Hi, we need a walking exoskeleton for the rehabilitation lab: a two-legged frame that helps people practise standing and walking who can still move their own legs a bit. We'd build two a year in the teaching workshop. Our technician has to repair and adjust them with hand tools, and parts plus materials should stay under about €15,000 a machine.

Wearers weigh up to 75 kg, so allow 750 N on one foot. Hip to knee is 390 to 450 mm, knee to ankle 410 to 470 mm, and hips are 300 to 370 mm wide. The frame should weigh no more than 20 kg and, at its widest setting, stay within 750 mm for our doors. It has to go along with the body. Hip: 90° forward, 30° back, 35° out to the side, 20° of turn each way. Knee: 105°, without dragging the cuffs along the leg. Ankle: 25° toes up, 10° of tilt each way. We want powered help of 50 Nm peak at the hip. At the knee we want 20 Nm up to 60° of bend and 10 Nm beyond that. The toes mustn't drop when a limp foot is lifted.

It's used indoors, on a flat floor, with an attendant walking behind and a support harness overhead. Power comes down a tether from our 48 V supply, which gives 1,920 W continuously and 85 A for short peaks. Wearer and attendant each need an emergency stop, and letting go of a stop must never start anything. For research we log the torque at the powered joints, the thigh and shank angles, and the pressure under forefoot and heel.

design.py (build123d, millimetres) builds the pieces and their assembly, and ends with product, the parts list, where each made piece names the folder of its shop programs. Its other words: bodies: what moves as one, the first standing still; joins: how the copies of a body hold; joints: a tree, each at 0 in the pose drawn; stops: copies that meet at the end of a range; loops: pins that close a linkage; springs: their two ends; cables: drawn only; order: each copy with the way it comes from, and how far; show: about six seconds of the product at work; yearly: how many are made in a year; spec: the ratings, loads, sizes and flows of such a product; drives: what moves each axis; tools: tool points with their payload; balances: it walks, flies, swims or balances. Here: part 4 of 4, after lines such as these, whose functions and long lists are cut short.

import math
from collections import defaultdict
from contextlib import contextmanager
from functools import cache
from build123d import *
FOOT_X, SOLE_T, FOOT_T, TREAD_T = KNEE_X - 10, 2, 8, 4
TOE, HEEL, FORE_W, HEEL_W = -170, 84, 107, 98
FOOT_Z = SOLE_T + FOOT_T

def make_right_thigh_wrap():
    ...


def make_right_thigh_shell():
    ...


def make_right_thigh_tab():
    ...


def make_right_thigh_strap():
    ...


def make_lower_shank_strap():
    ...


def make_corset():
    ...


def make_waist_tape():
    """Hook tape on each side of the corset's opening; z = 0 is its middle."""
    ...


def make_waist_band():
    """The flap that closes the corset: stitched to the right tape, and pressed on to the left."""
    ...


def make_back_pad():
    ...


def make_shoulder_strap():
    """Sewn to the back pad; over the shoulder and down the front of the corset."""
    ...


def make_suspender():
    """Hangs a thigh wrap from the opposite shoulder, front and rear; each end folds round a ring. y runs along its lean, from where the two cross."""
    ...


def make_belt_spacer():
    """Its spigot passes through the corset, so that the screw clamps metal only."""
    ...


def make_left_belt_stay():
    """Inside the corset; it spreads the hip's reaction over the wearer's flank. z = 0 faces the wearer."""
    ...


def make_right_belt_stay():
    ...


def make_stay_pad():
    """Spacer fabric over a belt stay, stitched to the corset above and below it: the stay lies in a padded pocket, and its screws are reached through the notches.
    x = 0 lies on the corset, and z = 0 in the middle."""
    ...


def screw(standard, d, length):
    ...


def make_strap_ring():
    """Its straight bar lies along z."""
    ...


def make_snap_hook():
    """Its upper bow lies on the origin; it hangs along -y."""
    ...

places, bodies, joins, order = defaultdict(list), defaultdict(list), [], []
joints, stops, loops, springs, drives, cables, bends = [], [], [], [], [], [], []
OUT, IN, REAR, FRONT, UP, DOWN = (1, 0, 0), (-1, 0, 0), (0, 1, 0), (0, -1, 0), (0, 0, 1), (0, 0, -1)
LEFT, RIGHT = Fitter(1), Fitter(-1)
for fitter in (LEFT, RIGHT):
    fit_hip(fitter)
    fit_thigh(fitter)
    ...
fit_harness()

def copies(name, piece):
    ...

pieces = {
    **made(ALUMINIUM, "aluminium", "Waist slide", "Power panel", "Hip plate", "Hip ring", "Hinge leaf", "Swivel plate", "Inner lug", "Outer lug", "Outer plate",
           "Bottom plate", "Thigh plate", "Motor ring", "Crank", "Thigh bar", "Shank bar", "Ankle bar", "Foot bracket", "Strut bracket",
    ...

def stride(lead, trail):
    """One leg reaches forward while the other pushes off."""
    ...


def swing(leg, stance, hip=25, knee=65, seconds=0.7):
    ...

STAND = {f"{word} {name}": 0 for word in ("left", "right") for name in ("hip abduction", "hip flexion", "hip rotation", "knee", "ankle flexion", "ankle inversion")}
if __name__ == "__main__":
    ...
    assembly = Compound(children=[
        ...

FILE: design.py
        *copies("Lower shank strap", make_lower_shank_strap()),  # Lower shank strap
        *copies("Right thigh wrap", make_right_thigh_wrap()),  # Right thigh wrap
        *copies("Right thigh tab", make_right_thigh_tab()),  # Right thigh tab
        *copies("Right thigh shell", make_right_thigh_shell()),  # Right thigh shell
        *copies("Right thigh strap", make_right_thigh_strap()),  # Right thigh strap
        *copies("Corset", make_corset()),  # Corset
        *copies("Waist tape", make_waist_tape()),  # Waist tape
        *copies("Waist band", make_waist_band()),  # Waist band
        *copies("Back pad", make_back_pad()),  # Back pad
        *copies("Left belt stay", make_left_belt_stay()),  # Left belt stay
        *copies("Stay pad", make_stay_pad()),  # Stay pad
        *copies("Belt spacer", make_belt_spacer()),  # Belt spacer
        *copies("Right belt stay", make_right_belt_stay()),  # Right belt stay
        *copies("Sunk screw M6x40", screw("ISO10642", 6, 40)),  # Sunk screw M6x40
        *copies("Shoulder strap", make_shoulder_strap()),  # Shoulder strap
        *copies("Strap ring", make_strap_ring()),  # Strap ring
        *copies("Suspender", make_suspender()),  # Suspender
        *copies("Snap hook", make_snap_hook()),  # Snap hook
    ])

product = {
    "name": "Lower limb walking exoskeleton",
    "yearly": 2,
    "pieces": pieces, "bodies": bodies, "joins": joins, "joints": joints, "stops": stops, "loops": loops,
    "springs": springs, "drives": drives, "cables": cables, "order": order,
    # The wearer balances it; without him it hangs on a stand. Its joints are open, and go limp when the stop is pressed
    "balances": True,
    # No payload is rated: it assists a wearer who still moves his own legs. A 75 kg wearer's limp leg, 25 degrees forward, asks 27 Nm of the hip:
    # over the rated 24, so only for the moment of a step, and within the peak of 50.
    "tools": [{"on": f"{f.word.title()} tread-1", "at": f.point(FOOT_X - HEEL_W / 2, 0, FOOT_Z + TREAD_T), "payload_kg": 0} for f in (LEFT, RIGHT)],
    "show": [swing("left", "right"), stride("left", "right"), swing("right", "left"), stride("right", "left"), swing("left", "right", 55, 85, 1.3),
             {"move": STAND, "seconds": 0.8},
             {"move": {"left hip abduction": 32, "left hip rotation": 15, "left ankle inversion": 10}, "seconds": 1}, {"move": STAND, "seconds": 0.8}],
    # The watts are the supply's: the motion card holds the four actuators to 1,800 on average, and leaves 120 for cards, relays and tether.
    "spec": {"grams": 18100, "volts": 48, "watts": 1920,
             # The wearer's weight passes through the standing foot's tread to the floor; the legs bear the actuators' peak torque.
             "loads": [{"on": f"{word} tread-1", "newtons": 750, "way": DOWN} for word in ("Left", "Right")]
             + [{"joint": drive["joint"], "newton_metres": drive["peak"]} for drive in drives]},
}
